Subject: Indoor robot platform on mecanum wheels

Hello,

We run inspection rounds and research projects in factory halls and laboratories. We need a four-wheel mobile robot platform on mecanum wheels, with a dome camera at the front and a laser scanner on top. Our aisles are too tight for a vehicle that has to steer. We expect to take 60 a year.

It must carry 20 kg of instruments in a box with a 250 x 190 mm base. At most it may be 800 mm long, 650 mm wide and 550 mm high, and weigh 45 kg without the box. We want 1 kW of drive power on a 25.6 V supply, which suits our chargers, 2.5 m/s on the level, and two hours of normal rounds per charge. It climbs 10 degree ramps loaded. Our floors have dips of up to 10 mm, and all four wheels must stay on the ground there.

The halls are dusty and the floors are washed, so the electronics need protection from both. An emergency stop must take the power off the drives and hold the robot on the ramp. The computer stays on, and nothing may restart by itself. One person must still be able to push the stopped robot away, even with a flat battery. We also hoist it into vans.

Our software expects a scanner with a 50 mm square foot, 70 mm high, and needs its full 240 degree view with the box on board. Instruments get 12 V at up to 8 A, and Ethernet.

The build cost should stay below 9,000 euros each, with no more than 15,000 euros of tooling for the whole product. How and where you have it made is up to you.

Regards,
Head of Field Robotics

The designer's answer:

**Keeping four roller wheels on an uneven floor**

1. **Loads.** My mass sum comes to about 52 kg, above the 45 kg asked, so I size for 72 kg with payload. That is 72 × 9.81 / 4 = 177 N a wheel on average, and about 218 N on each rear wheel with the box at the back. I allow 520 N for bumps. The ramp takes 72 × 9.81 × sin 10° = 123 N, or 123 × 0.127 / 4 = 3.9 N·m a wheel.

2. **Rollers.** Each 254 mm wheel has twelve rubber barrels at 45°. Split rollers held in the middle would need fewer brackets, but leave a gap in every tread. I hold full barrels at both ends. Contact runs about 18° to each side of a barrel's middle, and the 30° pitch needs 15°, so the next one takes over in time. The fingers are bent from 3 mm S355 plate. I estimate 120 MPa at their roots, still to be tested; that would leave 6061 little margin over a long life.

3. **Springing.** On a rigid frame, a 10 mm dip lifts a wheel, and a mecanum drive then loses its sideways control. A pivoted front axle would follow the dip, but leaves the rear unsprung under the instruments. I choose four arms, 160 mm long and milled from 6061. From the unladen stance the wheel drops 160 × (sin 24.5° − sin 20°) = 11.6 mm and rises 29.7 mm. The wheel's overhang loads the pivot with 520 N × 86 mm = 45 N·m. Over bronze bushes 14 mm apart that is 3.2 kN, about 22 MPa on 12 × 12 mm. Peak drive at the same moment can double that, so the bushes need a wear test.

**Fitting drive, gear and brake inside a wheel**

4. **Motor place.** Inboard gearmotors would need a jointed shaft to every sprung wheel. The space inside the rollers is free, so each wheel gets a 250 W outer-rotor hub motor: four make 1 kW.

5. **Gear.** The motor gives 0.9 N·m, so direct drive fails on the ramp. A simple planetary with a 24-tooth sun would need a 300-tooth ring for 12.5:1, 240 mm across at module 0.8. Stepped planets do it with a 100-tooth ring: 57/24 × 100/19 = 12.5. At 94% efficiency the wheel gets 10.6 N·m rated and 26 N·m peak. 2,840 rpm becomes 227 rpm, or 3.0 m/s. The large planet wheels are acetal on steel pinions. At peak each carries 2.2 / 0.0096 / 3 = 76 N, about 28 MPa at the tooth root (form factor 0.42), which is for short bursts only. At rated torque it is 12 MPa; how long the teeth last in the motor's heat is still to be tested.

6. **Axle and bearings.** A fixed 42CrMo4 axle carries everything. At peak drive the rollers also push sideways with 26 / 0.127 = 205 N. The outer 6001 bearing then takes 520 × 58/98 + 205 × 127/98 = 573 N, against a static rating of about 2.4 kN. At the 15 mm shoulder, 59 mm inboard, this bends the axle to 102 MPa. The drive's reaction of 26 + 2.2 = 28 N·m also twists the 13.5 mm neck to 58 MPa. Fatigue at the notches must be worked out before release.

7. **Stopping.** A spring-applied 2 N·m brake on each rotor gives 25 N·m at the wheel. The stop button works a safety relay, which opens the contactor, removes drive torque and closes the brakes. Only the reset button restores power. A held release button frees the brakes for pushing; with a flat battery, a small separate pack on the same panel is plugged into a socket there.

**A dry, dust-tight bay between four moving wheels**

8. **Chassis.** A welded frame needs a jig, and machining after welding. At 60 a year I bend a tub and a deck from 3 mm 5052 and screw milled pivot blocks to the tub. Two 12 × 25 mm braces tie the blocks together.

9. **Shell.** An injection tool for a 650 mm shell would use up the tooling budget. Vacuum-formed ABS, 3.2 mm thick, needs only a raised tool, and asks for 3° of draft and rounded edges. The shell isn't the seal's structure: 1 mm sheet walls on the deck press into foam tape under it. Air passes through filters.

10. **Payload and view.** Four posts carry the payload plate from the deck, and four standoffs on the lid steady its sides, so the shell takes little of its weight. The plate is 290 × 300 mm, with a notch round the scanner that leaves 290 × 220 mm clear. The scanner's hood hides 2 × atan(36/28.5) = 103°, inside the 120° that the scanner doesn't see.

11. **Power and cables.** Eight lithium iron phosphate cells give 25.6 V × 15 Ah = 384 Wh. Four drives at 30 A peak draw 120 A, within the pack's 150 A peak. One 11 mm cable per motor leaves through the axle's 12 mm bore and sweeps to a socket on the tub's far side, so wheel travel bends it over a long run.

**Making**

- Laser-cut and bent 5052: tub, deck, rear panel, bay walls, battery hatch. No tools of their own.
- Laser-cut S355: finger plates, damper plates, torque plates.
- Turned 6061: casings, covers, rotor bells, rims, posts. The casing's two spigot bores are cut in one chucking.
- Milled 6061: arms and pivot blocks. Dowel holes are held to 0.05 mm.
- Gears: hobbed steel suns and pinions, hobbed acetal wheels, shaped rings.
- Roller treads: rubber moulded on grooved aluminium cores. 2,880 a year justify a two-part mould.
- Scanner shroud: nylon powder printing, without a tool.
- Bought: motor windings and magnets, brakes, dampers, bearings, drives, batteries, the small pack's charger, payload straps, wheel stand, camera, scanner, electronics.

**Assembly and service**

1. Fit nuts, braces, pivot blocks, sockets and drives to the tub.
2. Build each motor outward along its axle: stator and brake, rotor, sun, planets, casing and covers.
3. Lock the motors into the arms, hang the arms between tub and cheeks, and plug them in.
4. Add deck, dampers and bay walls, then the wheels.
5. Fit the electronics and cables, then the shell, and the lid with scanner and payload plate.
6. Hoist the robot and lower it onto a stand, over the battery on its hatch; guide pins lead the plug home.

A motor comes off without opening the bay. Ten screws from above free the lid.

**Check against the brief**

- Size: met, 714 × 578 × 473 mm over antenna, screw heads and hood.
- Mass 45 kg: missed, about 52 kg estimated. Brakes, springing and the closed bay cost the weight. I know no cheap way to shed 7 kg, so I ask the buyer: will 52 kg do, plus what a larger battery adds?
- Payload 20 kg and box base: met. Even with all 196 N midway between posts 251 mm apart, the plate bends to 196 × 251 / 4 / (282 × 4² / 6) = 16 MPa, against a yield of about 240 MPa. Two 25 mm straps come with the robot, and go through four slots in the plate and over the box. A stop at 0.6 g, about all that the rollers grip, pushes the box with 20 × 9.81 × 0.6 = 118 N. At a friction of 0.3 its weight alone holds 0.3 × 196 = 59 N, so it could slide off. Pulled to 100 N, the straps' four strands add 0.3 × 400 = 120 N.
- 1 kW and 25.6 V: met.
- 2.5 m/s: met, 3.0 m/s.
- Ramp: met, 10.6 N·m rated against 3.9.
- 10 mm dips: met, 11.6 mm. With the box at the back, only about 5 mm of upward travel remains at the rear. A larger battery would take some of that, so the springs' preload must rise to match.
- Two hours: missed with the instruments at full power, otherwise to be tested. 384 Wh allows 192 W on average, of which the electronics take about 75 W and the instruments up to 96 W. Through 90% efficient converters that is 171 / 0.9 = 190 W, which leaves 2 W for driving. The pack must grow by what a measured round shows, and gets heavier. It already fills its place in the tub, so a deeper hatch must let it hang lower; the clearance over ramp crests is still to be checked.
- Dust and washed floors: to be tested. The seams depend on a hand-laid bead of sealer.
- Emergency stop: power cut, computer supply and manual reset met; 25 N·m of brake a wheel holds the ramp, which asks for 3.9. The hardest-worked brake takes an estimated 200 J of its 300 J in a loaded downhill stop, to be tested.
- Pushing when stopped: to be tested, since gears and motors turn along and one hand must hold the button. With a flat battery: to be tested in the same way. Without an outside 24 V supply at hand nobody could free the brakes, so a separate 25.6 V, 0.6 Ah pack rides along. The brakes take 4 × 6 = 24 W at 24 V, so 24 × (25.6 / 24)² = 27.3 W from this pack, which lasts 0.6 × 25.6 / 27.3 = 0.56 hours. It must be charged after each use and every six months, with a small charger of its own.
- Hoisting: missed with the box on, to be tested without it. Four M8 eyes are pulled across their shanks, where they carry less than along them. They stand only 88 mm apart lengthwise, so the box must come off first. If that is forgotten, the robot can tip in its slings: the eyes must move apart until it hangs safely with the box on, at a spacing still to be worked out. A battery change also needs the hoist. A stand for the wheels comes with the robot, and must carry it before anyone reaches beneath.
- Scanner view: met if the box stands at the rear of the plate. Its front corners are then atan(125/88) = 55° off the tail, outside the view.
- 12 V and Ethernet: met, with a separate 10 A converter and a panel socket.
- Cost and tooling: not costed. Quotes for parts, tools and assembly must be set against the 9,000 and 15,000 euros before release. Bent sheet, the vacuum-formed shell and the single tread mould serve them.
- 60 a year: not shown yet. The processes need little or no tooling, but the hours for 240 hub motors and 2,880 rollers a year have to be worked out.

The model that follows doesn't yet have the larger battery with its deeper hatch and spring preload, nor the eyes set further apart, nor the payload straps, wheel stand and small charger. I won't release it without them, nor before the buyer accepts the mass.

design.py (build123d, millimetres) builds the pieces and their assembly, and ends with product, the parts list, where each made piece names the folder of its shop programs. Its other words: bodies: what moves as one, the first standing still; joins: how the copies of a body hold; joints: a tree, each at 0 in the pose drawn; stops: copies that meet at the end of a range; loops: pins that close a linkage; couples: gears, screws, belts and cables; rolls: how it runs on the floor; springs: their two ends; cables: drawn only; order: each copy with the way it comes from, and how far; show: about six seconds of the product at work; along: threaded on before the wire is fixed; carries: the load of its use; yearly: how many are made in a year; spec: the ratings, loads, sizes and flows of such a product; drives: what moves each axis; tools: tool points with their payload; tolerances: datums, sizes and fits that matter, by piece. Part 1 of 4:

FILE: design.py
"""Four-wheel mecanum robot with geared hub motors, sprung arms, a dome camera and a laser scanner.
The nose points to -y, and +x is the robot's left."""

from collections import defaultdict
from functools import cache
from math import acos, atan2, cos, degrees, dist, hypot, pi, radians, sin, tan

from build123d import *


# ---------------------------------------------------------------- sizes: standard parts
PITCH = {3: 0.5, 4: 0.7, 5: 0.8, 6: 1, 8: 1.25, 10: 1.5}
CLEAR = {3: 3.4, 4: 4.5, 5: 5.5, 6: 6.6, 8: 8.4, 10: 10.2}
CLINCH = {4: (5.4, 7.9, 2), 5: (6.4, 8.7, 2)}  # hole, body, height
BEARINGS = {"6004": (20, 42, 12), "6001": (12, 28, 8), "6902": (15, 28, 7), "688": (8, 16, 5)}
SEATS = {"6004": 41.97, "6001": 27.98, "6902": 27.98, "688": 15.995}  # housing bores: N7 for C3 bearings, still tight when 60 K warmer; J7 in the rollers
COUNTERSINK_D = 9  # for ISO 10642 M4
PRESS, TIGHT, SLIP = 0.04, 0.06, 0.03  # interference in a reamed hole, and where the fit runs warm; play of a slip fit
BREAK, EASE = 0.5, 0.3  # large and small lead-in chamfer
WASHER, LARGE_WASHER, SHIM_PLAY = (4.3, 9, 0.8), (10.5, 30, 2.5), 0.1  # ISO 7089 M4; ISO 7093 M10; a shim ring on its shaft
CIRCLIP = 14.3, 19.5, 1, 1.1  # DIN 471 for a 15 mm shaft: groove, outside, thickness, width of the groove
GASKET_FREE, GASKET_GAP = 1.5, 1  # foam gaskets as cut and as squeezed
STOP_WASHER = 5.3, 10, GASKET_GAP  # ISO 7089 M5; one in the gasket at each screw takes its clamp

# ---------------------------------------------------------------- sizes: wheels
WHEEL_R, WHEELBASE, TRACK = 127, 458, 470
ROLLERS, ROLLER_CIRCLE_R, ROLLER_ANGLE = 12, 110, 45
ROLLER_L, ROLLER_D, ROLLER_END_D, ROLLER_SPAN = 96, 34, 23.4, 98
CORE_D, CORE_BORE, CORE_SEAT_L, ROLLER_TAP, ROLLER_SHIM = 19, 14, 5.1, 12, (8, 10, 1)  # the shims leave 0.2 of end play
CORE_GROOVE = 18, 38, 41  # floor, from, to: one at each end keys the tread
FINGER_T, FINGER_RING_D, FINGER_BEND_R, FINGER_ROOT, FINGER_TIP_R, FINGER_HEEL = 3, 142, 6, (72, 94), 7, (78, 10)
FINGER_GUSSET, FINGER_NOTCH = (69, -8), 8
RIM_W, RIM_D, RIM_BORE, RIM_WAIST, RIM_FLANGE, RIM_PCD = 90, 136, 118.3, 123, 8, 128
DISC_D, DISC_T, DISC_PCD, DISC_BOLTS = 142, 3, 84, 6
CORNERS = {"front right": (-1, -1, -6), "front left": (1, -1, -9), "rear right": (-1, 1, 8), "rear left": (1, 1, 0)}  # side, end, lead of the top roller

# ---------------------------------------------------------------- sizes: hub motor; stations (_AT) run outward from the arm's outer face
CASING_D, CASING_BORE, CASING_NECK, CASING_NECK_L, CASING_L, CASING_AT = 118, 114, 100, 13, 101, 12
FLANGE_D, FLANGE_T, FLANGE_PCD, COVER_BOLTS = 136, 10, 126, 6
SPIGOT_L, SPIGOT_PLAY, COVER_WEB, COVER_BOSS_D, COVER_RECESS_D = 6, 0.06, 4, 48, 105
SEAL, SEAL_LIP_D, SLEEVE_L = (25, 35, 5), 30, 9
CORD, GROOVE_W, GROOVE_DEPTH, O_RINGS = 2, 2.7, 1.6, {"Inner O-ring": 110, "Outer O-ring": 96}  # squeezed 18%
CAP_T, CAP_PCD, CAP_TAP, CAP_RELIEF, CAP_RECESS, DISC_TAP = 8, 109, 9, (22, 1), (38, 72, 8), 10.5  # outer cover
CUP_D, CUP_L, CUP_LEAD = 99, 13, 1.5  # the cup is relieved where the ring gear swells it, so that it passes the casing's neck; a cone leads onto the spigot
PINION_ROOM, CARRIER_ROOM_D = (84, 2.5), 77  # behind the ring gear; the step keeps the disc's screw holes out of the sealed room
COUNTERBORE = {3: (6.2, 3.3), 4: (7.5, 4.3)}
AXLE_END, AXLE_THREAD_D, AXLE_PITCH, AXLE_FLATS, AXLE_SEAT_AT, AXLE_RELIEF = -47, 20, 1.5, 17, -20, (17.6, 3.5)  # the motor's plug passes the nut and the flats
AXLE_COLLAR_D, AXLE_NECK_D, AXLE_BORE, WIRE_SLOT = 25, 13.5, 12, (8, 22, 38)  # slot: width, from, to
MOTOR_CABLE_D, SLOT_LINER, GROMMET, CABLE_BEND = 11, 0.8, (10, 14, 18, 1.5), 3.3  # grommet: bore, hole, flange, lip; a fixed bend's radius in diameters
CABLE_SEAL, ELBOW_ANGLE = (20, 14), 50  # length in the axle's bore, outside of the elbow
KEY, KEY_AT, KEYSEAT, KEYWAY = (4, 18), 99.5, 2.5, 1.8  # DIN 6885 A
STATOR_D, STATOR_BORE, STATOR_L, STATOR_AT, STATOR_HUB_AT, SLOTS, COIL_R, COIL_END = 88, 22, 24, 26, 39, 18, (33, 41), 5
STATOR_RIM_D, STATOR_WEB, HALL_LUG_D, HALL_TAP = 56, 6, 6, 6  # the cast hub inside the stack
MAGNET_D, MAGNET_BORE, MAGNET_L, MAGNET_AT, POLES = 100, 89, 32, 20, 20
HALL_D, HALL_BORE, HALL_AT, HALL_PCD, HALL_SCREWS, HALL_PLUG_R, BOARD_T = 87, 50, 15.4, 58, (60, 180, 300), 31, 1.6
HALL_SENSOR_R, HALL_SENSORS = 41, (120, 180, 240)  # at slots, a third of an electrical turn apart
BRAKE_D, BRAKE_BORE, BRAKE_L, BRAKE_PCD, BRAKE_TAP, BRAKE_PILOT_L, BRAKE_LEAD = 76, 35, 15, 46, 8, 1.5, (22, -9)
BRAKE_FOOT = 62, 6  # the part that stands inside the windings
BRAKE_DISC, BRAKE_TORQUE = (68, 11.2, 2), 2  # disc: outside, height in the brake, thickness; N m at the rotor
BELL_D, BELL_AT, BELL_ROOM_D, BELL_WEB_AT, BELL_WEB, BELL_PAD_D, GLUE_GAP = 105, 34, 97, 66, 2.5, 48, 0.06
BELL_HUB_D, BELL_FLATS, BELL_LIP, BELL_RELIEF_D, ROTOR_BEARING_AT = 34, 32, 1.5, 24, 54  # six flats drive the brake's disc
BELL_PILOT, BELL_LEAD = (31.6, 5.5), 0.8  # the round nose that centres the disc before the flats reach it, and its chamfer
ROTOR_CAP_AT, ROTOR_CAP_T, ROTOR_CAP_PCD, ROTOR_BOLTS = 72, 3, 39, 3
MODULE, BACKLASH, SUN_Z, WHEEL_Z, PINION_Z, RING_Z, PLANETS = 0.8, 0.08, 24, 57, 19, 100, 3  # three teeth of the wheel to each of the pinion
SUN_AT, SUN_W, SUN_SHANK, SUN_BORE = 79, 10, (17, 7), 14
PLANET_AT, PLANET_W, PINION_W, SPLINE_D, PLANET_BUSH = 80, 8, 13, 15.2, (6, 8, 20)
TIMING_D, TIMING_R, TOOTH_LEAD = 3, 14, 0.8
PIN_HEAD, PIN_END_D, PIN_LEAD, END_PLAY = (17, 1.5), 5, 0.2, 0.2
RING_D, RING_W, RING_AT, RING_BORE = 88, 11, 89, 78.8
CARRIER_D, CARRIER_HUB_D, CARRIER_AT, CARRIER_BOSS, CARRIER_HOLES = 75.5, 26, 90, (16, 1), (16, 23.5)  # holes: size, circle's radius
CARRIER_SEAT_D = BEARINGS["6001"][0] + 0.025  # H7/s6: friction carries 60 N m, twice the peak, and the key backs it
TIP_RELIEF = 11.6, 107.5, 108.5  # between the carrier's seat and the bearing's: floor, from, to
OUTER_BEARING_AT, COVER_SHIM = 109, (12, 18, 0.3)  # the shim is picked to leave the casing 0.1 of end play
ROTOR_SEAT_D, STATOR_SEAT_D = BEARINGS["6902"][0] - 0.005, STATOR_BORE + TIGHT  # as ground: h6, a push fit in the rotor's bearings, and tight in the stator
PIN_DS = PLANET_BUSH[0] - 0.04, PIN_END_D + 0.025  # as ground: running in the bush, tight in the carrier
PLANET_R = MODULE * (SUN_Z + WHEEL_Z) / 2
RATIO = WHEEL_Z / SUN_Z * RING_Z / PINION_Z  # 12.5 to 1
PLANET_TURNS = [-360 * k / PLANETS % (360 / RING_Z) * RING_Z / PINION_Z for k in range(PLANETS)]  # at which the three like planets mesh with sun and ring
MOTOR_RATED, MOTOR_PEAK, MOTOR_RPM, EFFICIENCY = 0.9, 2.2, 2840, 0.94  # N m at the rotor
CARRIER_PLATE_AT = PLANET_AT + PLANET_W + PINION_W + END_PLAY
CARRIER_L = OUTER_BEARING_AT - COVER_SHIM[2] - CARRIER_PLATE_AT
CAP_AT, BRAKE_AT, CIRCLIP_AT = CASING_AT + CASING_L, STATOR_AT + STATOR_L, ROTOR_BEARING_AT + 2 * BEARINGS["6902"][2]

# ---------------------------------------------------------------- sizes: suspension
ARM_L, ARM_SLOPE, ARM_T, ARM_X, ARM_BOSS_R, ARM_HUB_R = 160, 20, 26, 149, 16, 50
ARM_EAR, ARM_EAR_R, ARM_SLOT, ARM_POCKET, ARM_RIB = (72, 42), 11, (14.2, 44, 30), 10, 7  # slot: width, length, floor
TORQUE_ARM, TORQUE_T, TORQUE_R, TORQUE_TAIL_R, ARM_SEAT_R = 30, 8, 18, 10, 19
ARM_SEAT_D = BEARINGS["6004"][0] + SLIP
BUSH_D, BUSH_L, BUSH_COLLAR_D, PIVOT_D, PIVOT_PLAY = 16, 12, 22, 12, 0.08
BOSS_D, BOSS_T, BOSS_SPIGOT = 30, 6, (18, 2.8)
DROOP, BUMP = 4.5, 11  # degrees from the unladen stance: 12 and 30 mm at the wheel
EYE_D, EYE_W, DAMPER_D, DAMPER_BORE, ROD_D, PISTON_L, GUIDE_L = 18, 14, 24, 18, 8, 6, 8
EYE_CHAMFER = 1.5  # 21.1 across its corners, the eye passes the preload ring's 22.4 core
SEAT_D, SEAT_T, SEAT_AT, BUFFER, REBOUND = 38, 5, 19, (18, 8), (15, 4)
SPRING_D, SPRING_WIRE, SPRING_COILS, SPRING_PRELOAD = 34, 4, 7.5, 8  # 13 N/mm, 3.9 at the wheel: 28% of sag unladen, about 5 mm of bump left at the rear with the payload
DAMPER_HOLES = [(120, 335), (107, 325), (94, 314)]  # y and z of three ride heights, the lowest first
TOWER_T, TOWER_BEND_R, TOWER_FOOT, TOWER_BOLT = 2, 3, 19, (13.5, 54)  # bolt: from the plate's face, y
TOWER, TOWER_WINDOW = [(70, 0), (70, 47, 10), (137, 101, 7), (124, 114, 8)], [(44, 22, 10), (60, 92, 8)]  # half outlines above the deck
CHEEK_X, CHEEK_T, CHEEK_R, CHEEK_TOP, LIFT_EYE, CHEEK_BOLT = 180, 8, 22, 222, (44, 210), (66, 213)
DOWEL, CHEEK_DOWELS = (5, 16), [(32, 206), (72, 206)]
DOWEL_POSITION = 0.05
BLOCK_HALF, BLOCK_Z, BLOCK_WINDOW, BLOCK_KEY_D, BLOCK_TAP, CHEEK_TAP = 78, 200, (136, 158, 66), 10.5, 9, 12
BRACE, BRACE_Y, BRACE_Z, BRACE_PITCH, BRACE_TAP = (12, 25), 20, 215, 12, 16  # two bars from block to block carry the wheels' overhang
BRACE_BOLTS = [(0, row * BRACE_PITCH / 2) for row in (-1, 1)]
BLOCK_BOLTS = [(end * BRACE_Y, BRACE_Z + z) for end in (-1, 1) for _, z in BRACE_BOLTS]
PIVOT_Y = WHEELBASE / 2 - ARM_L * cos(radians(ARM_SLOPE))
PIVOT_Z = WHEEL_R + ARM_L * sin(radians(ARM_SLOPE))
MOTOR_X = ARM_X + ARM_T / 2

# ---------------------------------------------------------------- sizes: chassis
SHEET, DECK_TOP, DECK_HALF, DECK_FRONT, DECK_REAR, DECK_NOSE = 3, 236, 174, -268, 274, (116, -320)
DECK_MIDDLE, DECK_NOTCH, DECK_OPENING, DECK_FENCE = 178, (127, 112, 178), (176, 296), (250, 268)  # fence: end, top
TUB_HALF, TUB_END, TUB_FLOOR, TUB_EAR, TUB_FLANGE, TUB_FLANGE_Y, TUB_GAP = 118, 150, 100, 250, 23, (40, 226), 0.6
DECK_BOLT_X, DECK_BOLT_YS, TRAY_BOLT_Y = 102, (135, 216), 60
VENTS, VENT, VENT_FILTER = (9, 16, -262), (6, 24), (146, 32, 6)  # count, pitch, y; width, length
SOCKET_X, SOCKET_ZS = 98, {1: 136, -1: 160}  # motor sockets in the tub's end walls, staggered so that the cables of left and right cross freely
SOCKET_D, SOCKET_REACH, SOCKET_MOUTH, SOCKET_THREAD, SOCKET_TAIL = 21, 16, 26, (16, 14.6, 10), 16  # thread: size, flats, length
MOTOR_PLUG, MOTOR_PLUG_PITCH = (16, 30, 9), 1  # outside, length, length of its thread
DRIVE, DRIVE_AT, DRIVE_BOLT = (76, 80, 26), (39, 152), (30, 32)  # x and z on the tub's end walls
BATTERY, BATTERY_Y, PAD_T, PAD_FREE, PAD_RIM = (170, 196, 70), -5, 4, 6, 30  # the strap squeezes the foam by a third
STRAP_W, STRAP_BOLT_Y, STRAP_HALF, STRAP_PLAY = 30, 114, 122, 1.5
FLOOR_OPENING, FLOOR_GUIDE, FLOOR_BOLT = (185, 258), (180, 18), (102.5, 110)  # guides: length, height; they stand beside the battery
FLOOR_HATCH, HATCH_T, HATCH_LIP = (226, 284), 2, (166, 18)  # lip: y, height
GUIDE_PIN, GUIDE_TIP, GUIDE_PIN_Y, GUIDE_PLAY, GUIDE_TAP = (10, 90), (3, 16), 55, 0.5, 12  # taller than the battery and its plug
DOCK, DOCK_AT, DOCK_PLUG, DOCK_LEAD_IN, DOCK_TAP = (46, 32, 27.5), (45, 26), (36, 18, 12), 2, 9
TRAY, TRAY_T, TRAY_SLOT, EDGING = (218, 240), 2, (46, 16, 34), (1, 2)  # slot: length, width, y; its edging: wall, lip
BAY_HALF, BAY_FRONT, BAY_T, BAY_FLANGE, BAY_GAP = 114, -282, 1, 19, 0.5  # the walls round the electrics
BAY_FRONT_BOLTS, BAY_REAR_BOLT, BAY_LUG, BAY_TAPE = (103, (256, 312)), (124, 345), 36, (8, 10, 2.6)  # x and z; tape: width, height, squeeze
DECK_UNDER, HATCH_TOP = DECK_TOP - SHEET, TUB_FLOOR - GASKET_GAP

# ---------------------------------------------------------------- sizes: shell, plates and sensors
SHELL_TOP, SHELL_HALF, SHELL_REAR, SHELL_KINK, SHELL_NOSE = 390, 178, 322, -132, (119, -319)
SHELL_T, DRAFT, EDGE_R, REAR_R, KINK_R, NOSE_R, CREASE_R = 3.2, 3, 14, 32, 90, 20, 30
CREASE_Y, NOSE_SLOPE, HEM_R = -76, 14, 20
HEM = [(-340, 238), (-130, 238), (-108, 224), (112, 224), (168, 263), (240, 263), (278, 292), (340, 292)]  # the shell's lower edge, y and z
HATCH, HATCH_R, PANEL_NOTCH, CAMERA_HOLE_D = (220, 302), 12, (236, 364), 146
LID, LID_Y, LID_R, LID_T, LID_BOLT = (326, 342), 116, 5, 2, (155, 161)
NUT_STRIP, NUT_STRIP_X = (20, 338, 2), 152
SHELL_POST_D, SHELL_POST_TAPS, SHELL_POST_YS, HEAD_HOLE_D = 12, {4: 10, 5: 12}, (-30, 222), 9  # in line with the dampers; taps at head and foot
BRACKET_HALF, BRACKET_T, BRACKET_YS, BRACKET_BOLT, BRACKET_WINDOW = 106, 2, (-319, -302, -286), (80, -312), (168, 60)  # under the nose; y of toe, web and top edge
PLATE, PLATE_Y, PLATE_T, PLATE_R, PLATE_NOTCH = (290, 300), 128, 4, 8, (110, 80)
PLATE_SLOT, PLATE_SLOT_YS = (28, 4, 130), (120, 218)  # for the box's two straps, which pass under the plate clear of its spacers: length, width, x
SPACER_D, SPACER_L, SPACER_SPIGOT, PROP_D = 10, 12, (7, 1.8), 7.1
POST_D, POST_TAPS = 18, {4: 9, 6: 15}  # head and foot
POSTS = [(side * 100, y) for y in (-13, 238) for side in (-1, 1)]
PROPS = [(side * 136, y) for y in (84, 196) for side in (-1, 1)]
NOSE_PLATE, NOSE_T = [(164, -6), (164, -56), (106, -233)], 2  # half outline, down the slope from the crease
NOSE_BOLTS = [(side * x, s) for x, s in ((152, -17), (96, -225)) for side in (-1, 1)]
CAMERA_S, DOME_D, DOME_H, DOME_T, DOME_FLANGE, GASKET_T = -132, 109, 16, 2, (118, 2), 1
TRIM_D, TRIM_TOP_D, TRIM_H, TRIM_EDGE, TRIM_PCD, TRIM_TAP, TRIM_BOLTS = 148, 140, 12, 5, 130, 6.5, 3
CAMERA_D, CAMERA_L, CAMERA_FLANGE, CAMERA_BALL_D, CAMERA_PITCH = 100, 46, (140, 3), 60, 50
SCANNER, SCANNER_FOOT_H, SCANNER_HEAD_D, SCANNER_BOLT, SCANNER_LEAD = (50, 70), 41, 42, 20, (20, -6)  # lead: hole, y
SCANNER_WINDOW, SCANNER_WINDOW_Z = (28, 12, 1.5), 31  # the status window on its front: width, height, proud
SCANNER_BASE, SCANNER_BASE_Y = (104, 94), 13
SHROUD_FOOT, SHROUD_TOP, SHROUD_H, SHROUD_WALL, SHROUD_BOLT = (92, 86, 11), (60, 66, 3), 20, 2.5, (33, 10)  # width, length, y
HOOD_W, HOOD_FRONT, HOOD_BACK, HOOD_H, HOOD_T = 72, -36, 30, 77, 1.5
LID_UNDER, STRIP_UNDER = SHELL_TOP + GASKET_GAP, SHELL_TOP - SHELL_T - NUT_STRIP[2]
LID_TOP = LID_UNDER + LID_T

# ---------------------------------------------------------------- sizes: electrics
PANEL_HALF, PANEL_FOOT, PANEL_Y, PANEL_KNEE, PANEL_TOP, PANEL_BOLTS = 140, (248, 274), 317, 290, 379, (-120, -45, 45, 120)
PANEL_BOLT_Y, CONTROL_D, ANTENNA_AT, ANTENNA_REACH, ANTENNA_TOP = 257, 22, (-88, 346), 36, 421
CONTROLS = {"Stop button": (92, 330), "Main switch": (50, 332), "Reset button": (10, 346), "Computer button": (-22, 346), "Charge socket": (-22, 312),
            "USB socket": (-54, 346), "Ethernet socket": (-54, 312), "Power socket": (-86, 312), "Release button": (10, 312)}  # x, z
JACK_AT, JACK_D, JACK_L = (-60, 0), 8, 13  # the release socket on the panel's slope
RELEASE_PACK, RELEASE_PACK_X = (64, 56, 34), 68  # the battery for that socket, outside on the same slope
CONTROL_NOTCH = 3.2, 13  # width, reach from the hole's middle
STAY, STAY_Z, STAY_TAP, STAY_SEAT_D = (7, 70, 8), 356, 10, 9  # flats, length and stud of the stays that back the stop button
STAY_SEAT = PANEL_Y - SHEET - STAY[1] - POSTS[-1][1]  # from the post's axis
FAN, FAN_BOLT, FAN_FILTER_T, FAN_SLOTS = (40, 10), 16, 3, (4, 8, 4.5, 24)  # slots: count, pitch, width, length
TRAY_TOP = DECK_TOP + BAY_T + SPACER_L + TRAY_T
EAR, EAR_T, PLUG = 10, 3, (9, 7, 6)  # mounting ears and plugs of the bought units
UNITS = {  # size, place, and each plug on its top
    "Computer": ((160, 120, 48), (0, -55, TRAY_TOP), {"supply": (-46, -50), "can": (50, -50), "button": (-16, 50), "usb": (-56, 50), "lan": (-42, 50),
                                                      "imu": (-70, 50), "scanner": (20, 50), "stop": (72, 50)}),
    "Router": ((96, 56, 26), (-42, 86, TRAY_TOP), {"supply": (-38, -18), "lan": (-4, -18), "camera": (16, -18), "panel": (-12, 18), "antenna": (-38, 18)}),
    "Inertial unit": ((30, 24, 14), (-78, 28, TRAY_TOP), {"usb": (0, 4)}),
    "Main fuse": ((44, 22, 20), (-20, 30, TRAY_TOP), {"in": (-14, 4), "out": (14, -5)}),
    "Charge fuse": ((16, 30, 16), (89, 19, TRAY_TOP), {"in": (0, -8), "out": (0, 8)}),
    "Converter 12 V": ((64, 44, 24), (-50, -176, DECK_TOP), {"in": (26, 12), "computer": (6, 12), "router": (-24, -12), "camera": (14, -12)}),
    "Converter 5 V": ((50, 36, 20), (54, -222, DECK_TOP), {"in": (16, 10), "out": (-16, 10)}),
    "Converter 24 V": ((64, 32, 24), (-44, 229, DECK_TOP), {"in": (26, -8), "relay": (26, 8), "fan": (10, 8), "release": (-16, -8)}),
    "User converter": ((76, 40, 26), (-41, -222, DECK_TOP), {"in": (-20, 12), "out": (-32, 12)}),
    "Shunt regulator": ((70, 32, 36), (46, -167, DECK_TOP), {"in": (-30, 3)}),
    "Contactor": ((42, 46, 44), (21, 188, DECK_TOP), {"in": (14, 10), "out": (-5, 6), "coil": (14, -12)}),
    "Safety relay": ((24, 70, 70), (80, 197, DECK_TOP), {"supply": (6, -28), "computer": (-6, -28), "drives": (6, -8), "coil": (-6, -8), "stop": (6, 14), "reset": (-6, 14)}),
    "Fuse block": ((70, 56, 28), (-48, 182, DECK_TOP), {"plus": (8, 22), "unswitched": (20, 8), "minus": (-18, 22), "board": (-30, 22), "shunt": (28, -20), "user": (0, -20),
                                                       "front right": (-28, -20), "rear right": (-20, 6), "front left": (10, -20), "rear left": (28, -5)})}
DRIVE_PLUGS = {"sensors": 32, "motor": 23, "supply": 12, "stop in": -2, "can in": -12, "stop out": -21, "can out": -29}  # outward from the drive's middle
DOCK_LEADS = {"plus": -12, "minus": 1, "charge": 13}  # from the dock's middle
SUPPLY_BOARD, SUPPLY_AT, SUPPLY_BOLT, STANDOFF = (84, 70), (65, 80), (38, 31), (4.2, 10)
SUPPLY_PLUGS = {"in": (-22, 27), "24 V": (22, 27), "12 V": (-22, -27), "5 V": (0, -27)}

# ---------------------------------------------------------------- frames that several pieces share
NOSE = Plane((0, CREASE_Y, SHELL_TOP), (1, 0, 0), (0, -sin(radians(NOSE_SLOPE)), cos(radians(NOSE_SLOPE))))
PANEL_SLOPE = Plane((0, (PANEL_FOOT[1] + PANEL_Y) / 2, (DECK_TOP + PANEL_KNEE) / 2), (1, 0, 0), (0, DECK_TOP - PANEL_KNEE, PANEL_Y - PANEL_FOOT[1]))
UP, DOWN = (Align.CENTER, Align.CENTER, Align.MIN), (Align.CENTER, Align.CENTER, Align.MAX)
FLIP = Rot(180, 0, 0)


# ---------------------------------------------------------------- sketches and tools that the pieces share
def polar(r, angle):
    return r * cos(radians(angle)), r * sin(radians(angle))


def circle_of(pcd, count, start=0):
    return [polar(pcd / 2, start + 360 * k / count) for k in range(count)]


def four(x, y):
    return [(-x, -y), (x, -y), (x, y), (-x, y)]


def both_sides(half):
    return [*half, *((-x, *rest) for x, *rest in reversed(half))]


def outline(*corners, on=Plane.XY):
    """A polygon; a third number rounds its corner."""
    with BuildSketch() as sketch:
        Polygon(*(c[:2] for c in corners), align=None)
        for x, y, r in (c for c in corners if len(c) > 2):
            fillet(sketch.vertices().sort_by_distance((x, y, 0))[0], r)
    face = sketch.sketch.face()
    return on * (face if face.normal_at().Z > 0 else -face)


def half_section(*corners):
    """The section of a turned piece through corners (diameter, z); a third number chamfers its corner."""
    ring, points = [Vector(c[0] / 2, c[1]) for c in corners], []
    for k, (here, corner) in enumerate(zip(ring, corners)):
        sides = ring[k - 1], ring[(k + 1) % len(ring)]
        points += [here + (side - here).normalized() * corner[2] for side in sides] if len(corner) > 2 else [here]
    return outline(*((p.X, p.Y) for p in points), on=Plane.XZ)


def bent(t, *corners, on, r=None):
    """The section of sheet, t thick to the left of the line through the corners; the inside radius is t unless it is given."""
    line, r = [Vector(c) for c in corners], r or t
    lefts = [(b - a).normalized().rotate(Axis.Z, 90) for a, b in zip(line, line[1:])]
    face, back = [corners[0]], [tuple(line[0] + lefts[0] * t)[:2]]
    for here, a, b in zip(line[1:], lefts, lefts[1:]):
        inner, turns_left = here + (a + b) * (t / (1 + a.dot(b))), a.cross(b).Z > 0
        face.append((here.X, here.Y, r + t if turns_left else r))
        back.append((inner.X, inner.Y, r if turns_left else r + t))
    return outline(*face, corners[-1], tuple(line[-1] + lefts[-1] * t)[:2], *back[::-1], on=on)


def hull(r1, r2, length):
    """Two circles, a length apart along x, and their tangents."""
    lean = degrees(acos((r1 - r2) / length))
    (ax, ay), (bx, by) = polar(r1, lean), polar(r2, lean)
    with BuildSketch() as sketch:
        Circle(r1)
        with Locations((length, 0)):
            Circle(r2)
        Polygon((ax, -ay), (length + bx, -by), (length + bx, by), (ax, ay), align=None)
    return sketch.sketch


def flatted(d, flats):
    """A circle with two flats that face x."""
    with BuildSketch() as sketch:
        Circle(d / 2)
        Rectangle(flats, 2 * d, mode=Mode.INTERSECT)
    return sketch.sketch


def six_flats(d, flats):
    with BuildSketch() as sketch:
        Circle(d / 2)
        RegularPolygon(flats / 2, 6, major_radius=False, mode=Mode.INTERSECT)
    return sketch.sketch


def teeth(count, root, tip, backlash=BACKLASH):
    """Involute teeth of 20 degrees between two radii, the first one on +x."""
    pitch_r, involute = MODULE * count / 2, lambda a: tan(a) - a
    base = pitch_r * cos(radians(20))
    half = lambda r: degrees((pi * MODULE / 2 - backlash) / (2 * pitch_r) + involute(radians(20)) - involute(acos(min(base / r, 1))))
    start, edges = max(root, base), []
    flank = [start, (start + tip) / 2, tip]
    for k in range(count):
        at = 360 * k / count
        rise, fall = ([polar(r, at + way * half(r)) for r in flank] for way in (-1, 1))
        floor = [polar(root, a) for a in (at + half(start), at + 180 / count, at + 360 / count - half(start))]
        edges += [Edge.make_three_point_arc(*points) for points in (rise, (rise[2], polar(tip, at), fall[2]), fall, floor)]
        if root < base:
            edges += [Edge.make_line(polar(root, at - half(start)), rise[0]), Edge.make_line(fall[0], floor[0])]
    face = Face(Wire(edges))
    return face if face.normal_at().Z > 0 else -face


def spur(count):
    return teeth(count, MODULE * (count / 2 - 1.25), MODULE * (count / 2 + 1))


def ring_gaps():
    return teeth(RING_Z, RING_BORE / 2, MODULE * (RING_Z / 2 + 1.25), -BACKLASH)


def spline_gaps():
    """The bore of the planet wheel, tight on the tips and flanks of the pinion's teeth."""
    return teeth(PINION_Z, MODULE * (PINION_Z / 2 - 1.25) + 0.1, SPLINE_D / 2, BACKLASH + TIGHT)


def pilot_depth(d, depth):
    return depth + 3 * PITCH[d]


@cache
def tapped(d, depth):
    """A blind tapped hole down from z = 0, with its pilot hole and drill point."""
    pilot, floor = d - PITCH[d], -pilot_depth(d, depth)
    with BuildPart() as hole:
        revolve(half_section((0, 0), (d, 0), (d, -depth), (pilot, -depth), (pilot, floor), (0, floor - 0.3 * pilot)), Axis.Z)
    return hole.part


def drill(d, places, on=Plane.XY, depth=2 * SHEET):
    """Holes through a wall at the plane, in the part that is being built."""
    with Locations(*(on.location * Pos(*p) for p in places)):
        Cylinder(d / 2, 2 * depth, mode=Mode.SUBTRACT)


def tap(d, depth, places, on):
    with Locations(*(on.location * Pos(*p) for p in places)):
        add(tapped(d, depth), mode=Mode.SUBTRACT)


def facing_down(z=0):
    return Plane((0, 0, z), (1, 0, 0), (0, 0, -1))


def groove(d, z):
    """The corners of an O-ring groove, in rising z."""
    return [(d, z - GROOVE_W / 2), (d - 2 * GROOVE_DEPTH, z - GROOVE_W / 2), (d - 2 * GROOVE_DEPTH, z + GROOVE_W / 2), (d, z + GROOVE_W / 2)]


INNER_GROOVE_AT, OUTER_GROOVE_AT = FLANGE_T + SPIGOT_L / 2 - 0.2, -CASING_NECK_L / 2
INNER_GROOVE, OUTER_GROOVE = groove(CASING_BORE - SPIGOT_PLAY, INNER_GROOVE_AT), groove(CASING_NECK - SPIGOT_PLAY, OUTER_GROOVE_AT)


# ---------------------------------------------------------------- wheel
CORE_SKIN = [(d, end * z) for end in (-1, 1) for d, z in [(CORE_D, CORE_GROOVE[1]), (CORE_GROOVE[0], CORE_GROOVE[1]), (CORE_GROOVE[0], CORE_GROOVE[2]),
                                                          (CORE_D, CORE_GROOVE[2]), (CORE_D, ROLLER_L / 2)][::end]]


def make_roller_tread():
    with BuildPart() as tread:
        with BuildSketch(Plane.XZ):
            with BuildLine():
                ends = [(ROLLER_END_D / 2, z) for z in (-ROLLER_L / 2, ROLLER_L / 2)]
                ThreePointArc(ends[0], (ROLLER_D / 2, 0), ends[1])
                Polyline(ends[1], *((d / 2, z) for d, z in reversed(CORE_SKIN)), ends[0])
            make_face()
        revolve(axis=Axis.Z)
    return tread.part


def make_roller_core():
    seat, width, end = SEATS["688"], CORE_SEAT_L, ROLLER_L / 2
    with BuildPart() as core:
        revolve(half_section((seat, -end, EASE), *CORE_SKIN, (seat, end, EASE), (seat, end - width),
                             (CORE_BORE, end - width), (CORE_BORE, width - end), (seat, width - end)), Axis.Z)
    return core.part


def make_roller_axle():
    with BuildPart() as axle:
        Cylinder(BEARINGS["688"][0] / 2, ROLLER_SPAN)
        chamfer(axle.edges().filter_by(GeomType.CIRCLE), EASE)
        drill(5 - PITCH[5], [(0, 0)], depth=ROLLER_SPAN)
        for end in (-1, 1):
            drill(5, [(0, 0)], Plane.XY.offset(end * ROLLER_SPAN / 2), ROLLER_TAP)
    return axle.part


@cache
def make_finger_plate_right():
    """A ring with twelve teeth; each has a finger bent up square to its roller. z = 0 is the outer face."""
    slant, t, r, (inner, outer) = radians(ROLLER_ANGLE), FINGER_T, FINGER_BEND_R, FINGER_ROOT
    corner = (ROLLER_SPAN / 2 - RIM_W / 2 * cos(slant)) / sin(slant)
    setback = r * tan(slant / 2)
    bend, hole = corner - setback, (ROLLER_SPAN / 2 * sin(slant) - corner) / cos(slant) - setback
    flap = Plane((0, bend + r * sin(slant), t + r - r * cos(slant)), (1, 0, 0), (0, -sin(slant), cos(slant)))
    with BuildPart() as finger:
        extrude(outline(FINGER_GUSSET, (outer, bend - 5, 4), (outer, bend), (RIM_PCD / 2, bend), (RIM_PCD / 2, FINGER_GUSSET[1])), t)
        with BuildSketch(Plane.XZ.offset(-bend)):
            with Locations(((inner + outer) / 2, t / 2)):
                Rectangle(outer - inner, t)
        revolve(axis=Axis((0, bend, t + r), (1, 0, 0)), revolution_arc=ROLLER_ANGLE)
        with BuildSketch(flap):
            Polygon((inner, 0), (outer, 0), (outer, t), (ROLLER_CIRCLE_R, hole - FINGER_TIP_R), (ROLLER_CIRCLE_R, hole + FINGER_TIP_R), FINGER_HEEL, (inner, t), align=None)
            with Locations((ROLLER_CIRCLE_R, hole)):
                Circle(FINGER_TIP_R)
                Circle(CLEAR[5] / 2, mode=Mode.SUBTRACT)
        extrude(amount=-t)
    with BuildPart() as plate:
        Cylinder(FINGER_RING_D / 2, t, align=UP)
        with PolarLocations(0, ROLLERS):
            add(finger.part)
        with BuildSketch():
            with PolarLocations(0, ROLLERS), Locations((inner - FINGER_NOTCH / 2, bend + FINGER_NOTCH / 2 - BREAK)):
                SlotCenterToCenter(FINGER_NOTCH, FINGER_NOTCH, rotation=90)
        extrude(amount=t, mode=Mode.SUBTRACT)
        drill(RIM_BORE, [(0, 0)])
        drill(CLEAR[4], circle_of(RIM_PCD, ROLLERS))
    return plate.part


def make_finger_plate_left():
    with BuildPart() as plate:
        add(mirror(make_finger_plate_right(), Plane.XZ, mode=Mode.PRIVATE))
    return plate.part


def make_rim():
    end, waist = RIM_W / 2, RIM_W / 2 - RIM_FLANGE
    with BuildPart() as rim:
        revolve(half_section((RIM_BORE, -end, BREAK), (RIM_D, -end, BREAK), (RIM_D, -waist), (RIM_WAIST, -waist), (RIM_WAIST, waist),
                             (RIM_D, waist), (RIM_D, end, BREAK), (RIM_BORE, end, BREAK)), Axis.Z)
        drill(4, circle_of(RIM_PCD, ROLLERS), Plane.XY.offset(end), RIM_FLANGE)
        drill(4, circle_of(RIM_PCD, ROLLERS), Plane.XY.offset(-end), RIM_FLANGE)
    return rim.part


def make_hub_disc():
    with BuildPart() as disc:
        Cylinder(DISC_D / 2, DISC_T, align=UP)
        drill(CLEAR[4], circle_of(RIM_PCD, ROLLERS))
        drill(CLEAR[5], circle_of(DISC_PCD, DISC_BOLTS, 30))
    return disc.part


# ---------------------------------------------------------------- hub motor
def make_axle():
    """z = 0 lies in the arm's outer face. The flats and the keyseat face x, and so does the wire slot."""
    (seat, _, width), (tip, _, tip_w), rotor, (groove_d, _, _, groove_w) = BEARINGS["6004"], BEARINGS["6001"], ROTOR_SEAT_D, CIRCLIP
    collar_at, neck_at, end, shoulder = SLEEVE_L + width, ROTOR_CAP_AT - BREAK, OUTER_BEARING_AT + tip_w, BEARINGS["6902"][0] + 3
    (relief_d, relief_l), (slot_w, slot_from, slot_to), hub, hub_end = AXLE_RELIEF, WIRE_SLOT, STATOR_SEAT_D, BRAKE_AT + BRAKE_PILOT_L
    waist, seat_end, tip_at = TIP_RELIEF
    with BuildPart() as axle:
        revolve(half_section((AXLE_BORE, AXLE_END, BREAK), (AXLE_THREAD_D, AXLE_END, 1.2), (AXLE_THREAD_D, AXLE_SEAT_AT - relief_l), (relief_d, AXLE_SEAT_AT - relief_l),
                             (relief_d, AXLE_SEAT_AT), (seat, AXLE_SEAT_AT, BREAK), (seat, collar_at), (AXLE_COLLAR_D, collar_at), (AXLE_COLLAR_D, STATOR_HUB_AT),
                             (hub, STATOR_HUB_AT), (hub, hub_end, BREAK), (shoulder, hub_end), (shoulder, ROTOR_BEARING_AT), (rotor, ROTOR_BEARING_AT),
                             (rotor, CIRCLIP_AT), (groove_d, CIRCLIP_AT), (groove_d, CIRCLIP_AT + groove_w), (rotor, CIRCLIP_AT + groove_w), (rotor, neck_at, EASE),
                             (AXLE_NECK_D, neck_at), (AXLE_NECK_D, CARRIER_AT), (CARRIER_SEAT_D, CARRIER_AT), (CARRIER_SEAT_D, seat_end), (waist, seat_end),
                             (waist, tip_at), (tip, tip_at), (tip, end, BREAK), (0, end), (0, slot_to + 0.3 * AXLE_BORE), (AXLE_BORE, slot_to)), Axis.Z)
        with Locations(*((side * (AXLE_FLATS + AXLE_THREAD_D) / 2, 0, AXLE_SEAT_AT - relief_l) for side in (-1, 1))):
            Box(AXLE_THREAD_D, AXLE_THREAD_D, AXLE_SEAT_AT - AXLE_END, align=DOWN, mode=Mode.SUBTRACT)
        with BuildSketch(Plane.YZ):
            with Locations((0, (slot_from + slot_to) / 2)):
                SlotOverall(slot_to - slot_from, slot_w, rotation=90)
        extrude(amount=AXLE_COLLAR_D, mode=Mode.SUBTRACT)
        with BuildSketch(Plane.YZ.offset(tip / 2 - KEYSEAT)):
            with Locations((0, KEY_AT)):
                SlotOverall(KEY[1], KEY[0], rotation=90)
        extrude(amount=KEY[0], mode=Mode.SUBTRACT)
    return axle.part


def make_axle_sleeve():
    bore = BEARINGS["6004"][0] + 0.04
    with BuildPart() as sleeve:
        revolve(half_section((bore, 0, EASE), (SEAL[0], 0, BREAK), (SEAL[0], SLEEVE_L, BREAK), (bore, SLEEVE_L, EASE)), Axis.Z)
    return sleeve.part


def make_inner_cover():
    """z = 0 is the face toward the arm."""
    seat, width, spigot, end = SEATS["6004"], BEARINGS["6004"][2], CASING_BORE - SPIGOT_PLAY, FLANGE_T + SPIGOT_L
    shoulder = SLEEVE_L - (CASING_AT - FLANGE_T)
    with BuildPart() as cover:
        revolve(half_section((SEAL[1], 0, BREAK), (FLANGE_D, 0, BREAK), (FLANGE_D, FLANGE_T, BREAK), (spigot, FLANGE_T), *INNER_GROOVE,
                             (spigot, end, BREAK), (COVER_RECESS_D, end), (COVER_RECESS_D, COVER_WEB), (COVER_BOSS_D, COVER_WEB), (COVER_BOSS_D, shoulder + width),
                             (seat, shoulder + width, BREAK), (seat, shoulder), (SEAL_LIP_D, shoulder), (SEAL_LIP_D, SEAL[2]), (SEAL[1], SEAL[2])), Axis.Z)
        drill(CLEAR[4], circle_of(FLANGE_PCD, COVER_BOLTS), depth=FLANGE_T)
        drill(COUNTERBORE[4][0], circle_of(FLANGE_PCD, COVER_BOLTS), depth=COUNTERBORE[4][1])
    return cover.part


def make_casing():
    with BuildPart() as casing:
        revolve(half_section((CASING_BORE, 0, 1), (FLANGE_D, 0, BREAK), (FLANGE_D, FLANGE_T, BREAK), (CASING_D, FLANGE_T), (CASING_D, CASING_L, BREAK),
                             (CASING_NECK, CASING_L, 1), (CASING_NECK, CASING_L - CASING_NECK_L), (CASING_BORE, CASING_L - CASING_NECK_L)), Axis.Z)
        drill(4, circle_of(FLANGE_PCD, COVER_BOLTS), depth=FLANGE_T)
        tap(3, CAP_TAP, circle_of(CAP_PCD, COVER_BOLTS), Plane.XY.offset(CASING_L))
    return casing.part


def make_outer_cover():
    """z = 0 is the face that bears on the casing; the cup below it holds the ring gear."""
    seat, width, spigot = SEATS["6001"], BEARINGS["6001"][2], CASING_NECK - SPIGOT_PLAY
    mouth, floor = RING_AT - CAP_AT, OUTER_BEARING_AT - CAP_AT
    step = mouth + RING_W + PINION_ROOM[1]
    with BuildPart() as cover:
        revolve(half_section((RING_D, mouth, BREAK), (CUP_D, mouth, 1), (CUP_D, mouth + CUP_L), (spigot, mouth + CUP_L + CUP_LEAD), *OUTER_GROOVE,
                             (spigot, 0), (CASING_D, 0, BREAK), (CASING_D, CAP_T, BREAK), (0, CAP_T),
                             (0, floor + width + CAP_RELIEF[1]), (CAP_RELIEF[0], floor + width + CAP_RELIEF[1]), (CAP_RELIEF[0], floor + width), (seat, floor + width), (seat, floor, BREAK),
                             (CARRIER_ROOM_D, floor), (CARRIER_ROOM_D, step), (PINION_ROOM[0], step), (PINION_ROOM[0], mouth + RING_W), (RING_D, mouth + RING_W)), Axis.Z)
        face = Plane.XY.offset(CAP_T)
        with BuildSketch(face):
            Circle(CAP_RECESS[1] / 2)
            Circle(CAP_RECESS[0] / 2, mode=Mode.SUBTRACT)
        extrude(amount=-CAP_RECESS[2], mode=Mode.SUBTRACT)
        drill(CLEAR[3], circle_of(CAP_PCD, COVER_BOLTS), face, CAP_T)
        drill(COUNTERBORE[3][0], circle_of(CAP_PCD, COVER_BOLTS), face, COUNTERBORE[3][1])
        tap(5, DISC_TAP, circle_of(DISC_PCD, DISC_BOLTS, 30), face)
    return cover.part


def make_rotor_bell():
    """z = 0 is the bell's mouth. The bearings go in from the far end, onto a lip. The hub's round nose and a cone lead its flats into the brake's disc."""
    seat, bore, floor, (pilot, pilot_l) = SEATS["6902"], MAGNET_D + GLUE_GAP, ROTOR_BEARING_AT - BELL_AT, BELL_PILOT
    step, hub, web, end = MAGNET_AT + MAGNET_L - BELL_AT, floor - BELL_LIP, BELL_WEB_AT - BELL_AT, ROTOR_CAP_AT - BELL_AT
    with BuildPart() as bell:
        revolve(half_section((bore, 0, BREAK), (BELL_D, 0, BREAK), (BELL_D, web + BELL_WEB, 1), (BELL_PAD_D, web + BELL_WEB), (BELL_PAD_D, end, BREAK),
                             (seat, end, BREAK), (seat, floor), (BELL_RELIEF_D, floor), (BELL_RELIEF_D, hub), (pilot, hub, BELL_LEAD), (pilot, hub + pilot_l),
                             (BELL_HUB_D, hub + pilot_l + (BELL_HUB_D - pilot) / 2), (BELL_HUB_D, web), (BELL_ROOM_D, web), (BELL_ROOM_D, step), (bore, step)), Axis.Z)
        with BuildSketch(Plane.XY.offset(hub)):
            Circle(BELL_HUB_D / 2 + 1)
            add(six_flats(BELL_HUB_D + 1, BELL_FLATS), mode=Mode.SUBTRACT)
        extrude(amount=web - hub, mode=Mode.SUBTRACT)
        drill(3, circle_of(ROTOR_CAP_PCD, ROTOR_BOLTS), Plane.XY.offset(end), end - web)
    return bell.part


def make_rotor_cap():
    """It carries the sun, and its spigot shuts the bearings into the bell. z = 0 is the face that bears on the bell."""
    spigot, nose, (bore, length) = SEATS["6902"] - SLIP, CIRCLIP_AT - ROTOR_CAP_AT, SUN_SHANK
    with BuildPart() as cap:
        revolve(half_section((BELL_RELIEF_D, nose), (spigot, nose, EASE), (spigot, 0), (BELL_PAD_D, 0), (BELL_PAD_D, ROTOR_CAP_T, BREAK), (bore + 9, ROTOR_CAP_T),
                             (bore + 9, length, BREAK), (bore, length, BREAK), (bore, 0), (BELL_RELIEF_D, 0)), Axis.Z)
        drill(CLEAR[3], circle_of(ROTOR_CAP_PCD, ROTOR_BOLTS))
    return cap.part


def make_sun_gear():
    shank, length, tip = SUN_SHANK[0] + TIGHT, SUN_SHANK[1], MODULE * (SUN_Z + 2)
    with BuildPart() as sun:
        extrude(spur(SUN_Z), SUN_W)
        revolve(half_section((tip - 2 * TOOTH_LEAD, SUN_W), (tip + 2, SUN_W), (tip + 2, SUN_W - TOOTH_LEAD - 1)), Axis.Z, mode=Mode.SUBTRACT)
        revolve(half_section((0, 0), (0, -length), (shank, -length, BREAK), (shank, 0)), Axis.Z)
        drill(SUN_BORE, [(0, 0)], depth=SUN_W)
    return sun.part


def make_planet_wheel():
    """Every third tooth is in line with a tooth of the pinion, whichever way the two go together. The timing hole lies opposite one."""
    with BuildPart() as wheel:
        extrude(spur(WHEEL_Z), PLANET_W)
        extrude(spline_gaps(), PLANET_W, mode=Mode.SUBTRACT)
        drill(TIMING_D, [(-TIMING_R, 0)], depth=PLANET_W)
    return wheel.part


def make_planet_pinion():
    """Below z = 0 its teeth are turned down to a spline, which clocks the wheel and is driven by it."""
    tip, spline = MODULE * (PINION_Z + 2), SPLINE_D + TIGHT
    with BuildPart() as pinion:
        extrude(Pos(0, 0, -PLANET_W) * spur(PINION_Z), PLANET_W + PINION_W)
        revolve(half_section((spline - 2 * BREAK, -PLANET_W), (tip + 2, -PLANET_W), (tip + 2, 0), (spline, 0), (spline, BREAK - PLANET_W)), Axis.Z, mode=Mode.SUBTRACT)
        drill(PLANET_BUSH[1], [(0, 0)], depth=PINION_W)
    return pinion.part


def make_planet_pin():
    """z = 0 is the shoulder that bears on the carrier."""
    d, end = PIN_DS
    head, tip = -(PLANET_W + PINION_W + 2 * END_PLAY), CARRIER_L - CARRIER_BOSS[1]
    with BuildPart() as pin:
        revolve(half_section((0, head - PIN_HEAD[1]), (PIN_HEAD[0], head - PIN_HEAD[1]), (PIN_HEAD[0], head), (d, head, BREAK),
                             (d, 0), (end, 0), (end, tip, BREAK), (0, tip)), Axis.Z)
    return pin.part


TIMING_HOLES = [tuple(Vector(polar(PLANET_R, 360 * k / PLANETS)) - Vector(polar(TIMING_R, 360 * k / PLANETS + turn)))[:2] for k, turn in enumerate(PLANET_TURNS)]


def make_carrier():
    """z = 0 is the face toward the planets. Three pins through the timing holes hold the wheels while they go onto the sun."""
    bore, hub, end = BEARINGS["6001"][0], CARRIER_AT - CARRIER_PLATE_AT, CARRIER_L
    back = end - CARRIER_BOSS[1]
    with BuildPart() as carrier:
        revolve(half_section((bore, hub, PIN_LEAD), (CARRIER_HUB_D, hub, BREAK), (CARRIER_HUB_D, 0), (CARRIER_D, 0, EASE), (CARRIER_D, back, EASE),
                             (CARRIER_BOSS[0] + 3, back), (CARRIER_BOSS[0], end), (bore, end)), Axis.Z)
        drill(PIN_END_D, circle_of(2 * PLANET_R, PLANETS), depth=end)
        chamfer([e for e in carrier.edges().filter_by(GeomType.CIRCLE) if abs(e.radius - PIN_END_D / 2) < 0.01 and e.center().Z < EASE], PIN_LEAD)
        drill(TIMING_D, TIMING_HOLES, depth=end)
        drill(CARRIER_HOLES[0], circle_of(2 * CARRIER_HOLES[1], PLANETS, 180 / PLANETS), depth=end)
        Box(bore / 2 + KEYWAY, KEY[0], -4 * hub, align=(Align.MIN, Align.CENTER, Align.CENTER), mode=Mode.SUBTRACT)
    return carrier.part


def make_ring_gear():
    """At z = 0 the teeth have a lead-in, and half of the outside is knurled, so that it holds when the aluminium round it is hot."""
    with BuildPart() as ring:
        revolve(half_section((RING_BORE - 2, 0), (RING_D + TIGHT, 0, BREAK), (RING_D + TIGHT, RING_W, BREAK), (RING_BORE - 2, RING_W)), Axis.Z)
        revolve(half_section((0, 0), (RING_BORE + 2 * TOOTH_LEAD, 0), (RING_BORE - 2, TOOTH_LEAD + 1), (0, TOOTH_LEAD + 1)), Axis.Z, mode=Mode.SUBTRACT)
        extrude(ring_gaps(), RING_W, mode=Mode.SUBTRACT)
    return ring.part


HALL_BOLTS, BRAKE_BOLTS = [polar(HALL_PCD / 2, a) for a in HALL_SCREWS], circle_of(BRAKE_PCD, ROTOR_BOLTS, 30)


def make_hall_board():
    with BuildPart() as board:
        Cylinder(HALL_D / 2, BOARD_T, align=UP)
        drill(HALL_BORE, [(0, 0)])
        drill(3.2, HALL_BOLTS)
    return board.part

def make_stator():
    """Eighteen wound teeth on a cast hub. Three lugs of the hub, inside the windings, carry the Hall board; its web carries the brake on a pilot. z = 0 is the stack's inner face."""
    face, web, yoke = HALL_AT + BOARD_T - STATOR_AT, STATOR_L - STATOR_WEB, 2 * COIL_R[0] + 1
    with BuildPart() as stator:
        revolve(half_section((STATOR_BORE, STATOR_HUB_AT - STATOR_AT, BREAK), (STATOR_BORE + 10, STATOR_HUB_AT - STATOR_AT), (STATOR_BORE + 10, web), (STATOR_RIM_D, web),
                             (STATOR_RIM_D, 0), (yoke, 0), (yoke, STATOR_L), (BRAKE_BORE - SLIP, STATOR_L),
                             (BRAKE_BORE - SLIP, STATOR_L + BRAKE_PILOT_L, EASE), (STATOR_BORE, STATOR_L + BRAKE_PILOT_L)), Axis.Z)
        with BuildSketch():
            Circle(STATOR_D / 2)
            Circle(COIL_R[1] - 0.5, mode=Mode.SUBTRACT)
            with PolarLocations(STATOR_D / 2, SLOTS):
                Rectangle(10, 2, mode=Mode.SUBTRACT)
        extrude(amount=STATOR_L)
        with Locations((0, 0, STATOR_L / 2)), PolarLocations(sum(COIL_R) / 2, SLOTS, 180 / SLOTS):
            Box(COIL_R[1] - COIL_R[0], 10, STATOR_L + 2 * COIL_END)
        with Locations(*((x, y, face) for x, y in HALL_BOLTS)):
            Cylinder(HALL_LUG_D / 2, web - face, align=UP)
        drill(3, HALL_BOLTS, Plane.XY.offset(face), HALL_TAP)
        drill(CLEAR[3], BRAKE_BOLTS, Plane.XY.offset(STATOR_L), STATOR_WEB)
        drill(4, [BRAKE_LEAD], Plane.XY.offset(STATOR_L), STATOR_WEB)
    return stator.part


def make_brake_body():
    """Coil, springs, armature and back plate round the disc. z = 0 lies on the stator, and is tapped for screws from behind."""
    (d, at, t), (foot_d, foot_l) = BRAKE_DISC, BRAKE_FOOT
    with BuildPart() as brake:
        revolve(half_section((BRAKE_BORE, 0, EASE), (foot_d, 0, BREAK), (foot_d, foot_l), (BRAKE_D, foot_l), (BRAKE_D, BRAKE_L, BREAK), (BRAKE_BORE, BRAKE_L, BREAK),
                             (BRAKE_BORE, at + t + 0.1), (d + 0.6, at + t + 0.1), (d + 0.6, at - 0.1), (BRAKE_BORE, at - 0.1)), Axis.Z)
        drill(3, BRAKE_BOLTS, depth=BRAKE_TAP)
    return brake.part


def make_brake_disc():
    d, _, t = BRAKE_DISC
    with BuildPart() as disc:
        Cylinder(d / 2, t, align=UP)
        extrude(six_flats(BELL_HUB_D + 0.2, BELL_FLATS + 0.15), t, mode=Mode.SUBTRACT)
        chamfer(disc.faces().sort_by(Axis.Z)[-1].inner_wires()[0].edges(), BREAK)
    return disc.part


def make_magnet_ring():
    with BuildPart() as ring:
        with BuildSketch():
            Circle(MAGNET_D / 2)
            Circle(MAGNET_BORE / 2, mode=Mode.SUBTRACT)
            with PolarLocations(MAGNET_BORE / 2, POLES):
                Rectangle(5, 2, mode=Mode.SUBTRACT)
        extrude(amount=MAGNET_L)
        chamfer([e for e in ring.edges().filter_by(GeomType.CIRCLE) if e.is_closed], BREAK)
    return ring.part


# ---------------------------------------------------------------- suspension
def lower_eye(angle):
    """y and z of the damper's lower eye, with the arm raised by the angle."""
    y, z = polar(hypot(*ARM_EAR), degrees(atan2(ARM_EAR[1], ARM_EAR[0])) - ARM_SLOPE + angle)
    return PIVOT_Y + y, PIVOT_Z + z


def damper_length(angle=0):
    return dist(lower_eye(angle), DAMPER_HOLES[0])


DAMPER_TUBE_L = damper_length(BUMP) - SEAT_AT - SEAT_T - BUFFER[1]
REBOUND_AT = damper_length(-DROOP) - DAMPER_TUBE_L + GUIDE_L
SPRING_L = damper_length() - 2 * (SEAT_AT + SEAT_T)


def arm_outline():
    x, y = ARM_EAR
    with BuildSketch() as sketch:
        add(hull(ARM_BOSS_R, ARM_HUB_R, ARM_L))
        add(outline((x - 45, 0), (x + 45, 0), (x, y + ARM_EAR_R * 1.5, ARM_EAR_R)))
        fillet([v for v in sketch.vertices() if abs(v.X - x) < 30 and 20 < v.Y < y], 12)
    return sketch.sketch


def arm_pocket():
    with BuildSketch() as sketch:
        add(hull(ARM_BOSS_R - ARM_RIB, ARM_HUB_R - ARM_RIB, ARM_L))
        Rectangle(4 * ARM_BOSS_R, ARM_L, mode=Mode.SUBTRACT)
        with Locations((ARM_L, 0)):
            add(hull(ARM_SEAT_R, TORQUE_TAIL_R, TORQUE_ARM), rotation=180, mode=Mode.SUBTRACT)
        fillet([v for v in sketch.vertices() if v.X < 3 * ARM_BOSS_R], 7)
    return sketch.sketch


def make_arm():
    """The pivot is the origin, and the wheel's axle lies on +x."""
    with BuildPart() as arm:
        extrude(arm_outline(), ARM_T / 2, both=True)
        for side in (-1, 1):
            extrude(Pos(0, 0, side * ARM_T / 2) * arm_pocket(), ARM_POCKET, both=True, mode=Mode.SUBTRACT)
        for d, at in ((BUSH_D, (0, 0)), (ARM_SEAT_D, (ARM_L, 0)), (6, (ARM_L - TORQUE_ARM, 0)), (CLEAR[8], ARM_EAR)):
            drill(d, [at], depth=ARM_T)
        chamfer(arm.edges().filter_by(GeomType.CIRCLE).filter_by(lambda e: e.is_closed and e.radius >= BUSH_D / 2), BREAK)
        with BuildSketch(Plane.XZ.offset(-ARM_SLOT[2])):
            with Locations((ARM_EAR[0], 0)):
                SlotOverall(ARM_SLOT[1], ARM_SLOT[0])
        extrude(amount=-ARM_HUB_R, mode=Mode.SUBTRACT)
    return arm.part


def collar_bush(collar):
    bore, d = PIVOT_D + PIVOT_PLAY, BUSH_D + PRESS
    with BuildPart() as bush:
        revolve(half_section((bore, -BUSH_L, EASE), (d, -BUSH_L, BREAK), (d, 0), (BUSH_COLLAR_D, 0), (BUSH_COLLAR_D, collar, BREAK), (bore, collar, BREAK)), Axis.Z)
    return bush.part


def make_pivot_bush():
    return collar_bush(CHEEK_X - MOTOR_X - END_PLAY)


def make_inner_bush():
    return collar_bush(ARM_X - ARM_T / 2 - TUB_HALF - BOSS_T - END_PLAY)


def make_pivot_boss():
    """The pivot screw's shoulder stands in its socket, and its flange spreads the nut's pull over the tub's wall at z = 0."""
    socket, (spigot, length) = PIVOT_D + SLIP, BOSS_SPIGOT
    with BuildPart() as boss:
        revolve(half_section((CLEAR[10], -length), (spigot, -length, BREAK), (spigot, 0), (BOSS_D, 0), (BOSS_D, BOSS_T, 1), (socket, BOSS_T, BREAK), (socket, 0), (CLEAR[10], 0)), Axis.Z)
    return boss.part


def make_torque_plate():
    with BuildPart() as plate:
        extrude(hull(TORQUE_R, TORQUE_TAIL_R, TORQUE_ARM), TORQUE_T)
        extrude(flatted(AXLE_THREAD_D + 0.2, AXLE_FLATS + 0.2), TORQUE_T, mode=Mode.SUBTRACT)
        drill(CLEAR[6], [(TORQUE_ARM, 0)], depth=TORQUE_T)
    return plate.part


CHEEK_FITS, CHEEK_HOLES = ([(d, (y - PIVOT_Y, z - PIVOT_Z)) for d, (y, z) in holes] for holes in (
    [(PIVOT_D + SLIP, (PIVOT_Y, PIVOT_Z)), *((DOWEL[0] + SLIP, at) for at in CHEEK_DOWELS)], [(CLEAR[8], LIFT_EYE), (CLEAR[6], CHEEK_BOLT)]))


def make_pivot_cheek():
    """The pivot is the origin."""
    top, heel = CHEEK_TOP - PIVOT_Z, LIFT_EYE[0] - PIVOT_Y - 18
    with BuildPart() as cheek:
        with BuildSketch():
            Circle(CHEEK_R)
            add(outline((CHEEK_R, 0), (CHEEK_R, top, 8), (heel, top, 8), (heel, top - 26, 10), (-CHEEK_R, 6), (0, 0)))
        extrude(amount=CHEEK_T)
        for d, at in CHEEK_FITS + CHEEK_HOLES:
            drill(d, [at], depth=CHEEK_T)
    return cheek.part


BLOCK_TAPS = four(ARM_SLOT[0] / 2 + TOWER_BOLT[0] + TOWER_T, TOWER_BOLT[1])  # from the block's middle
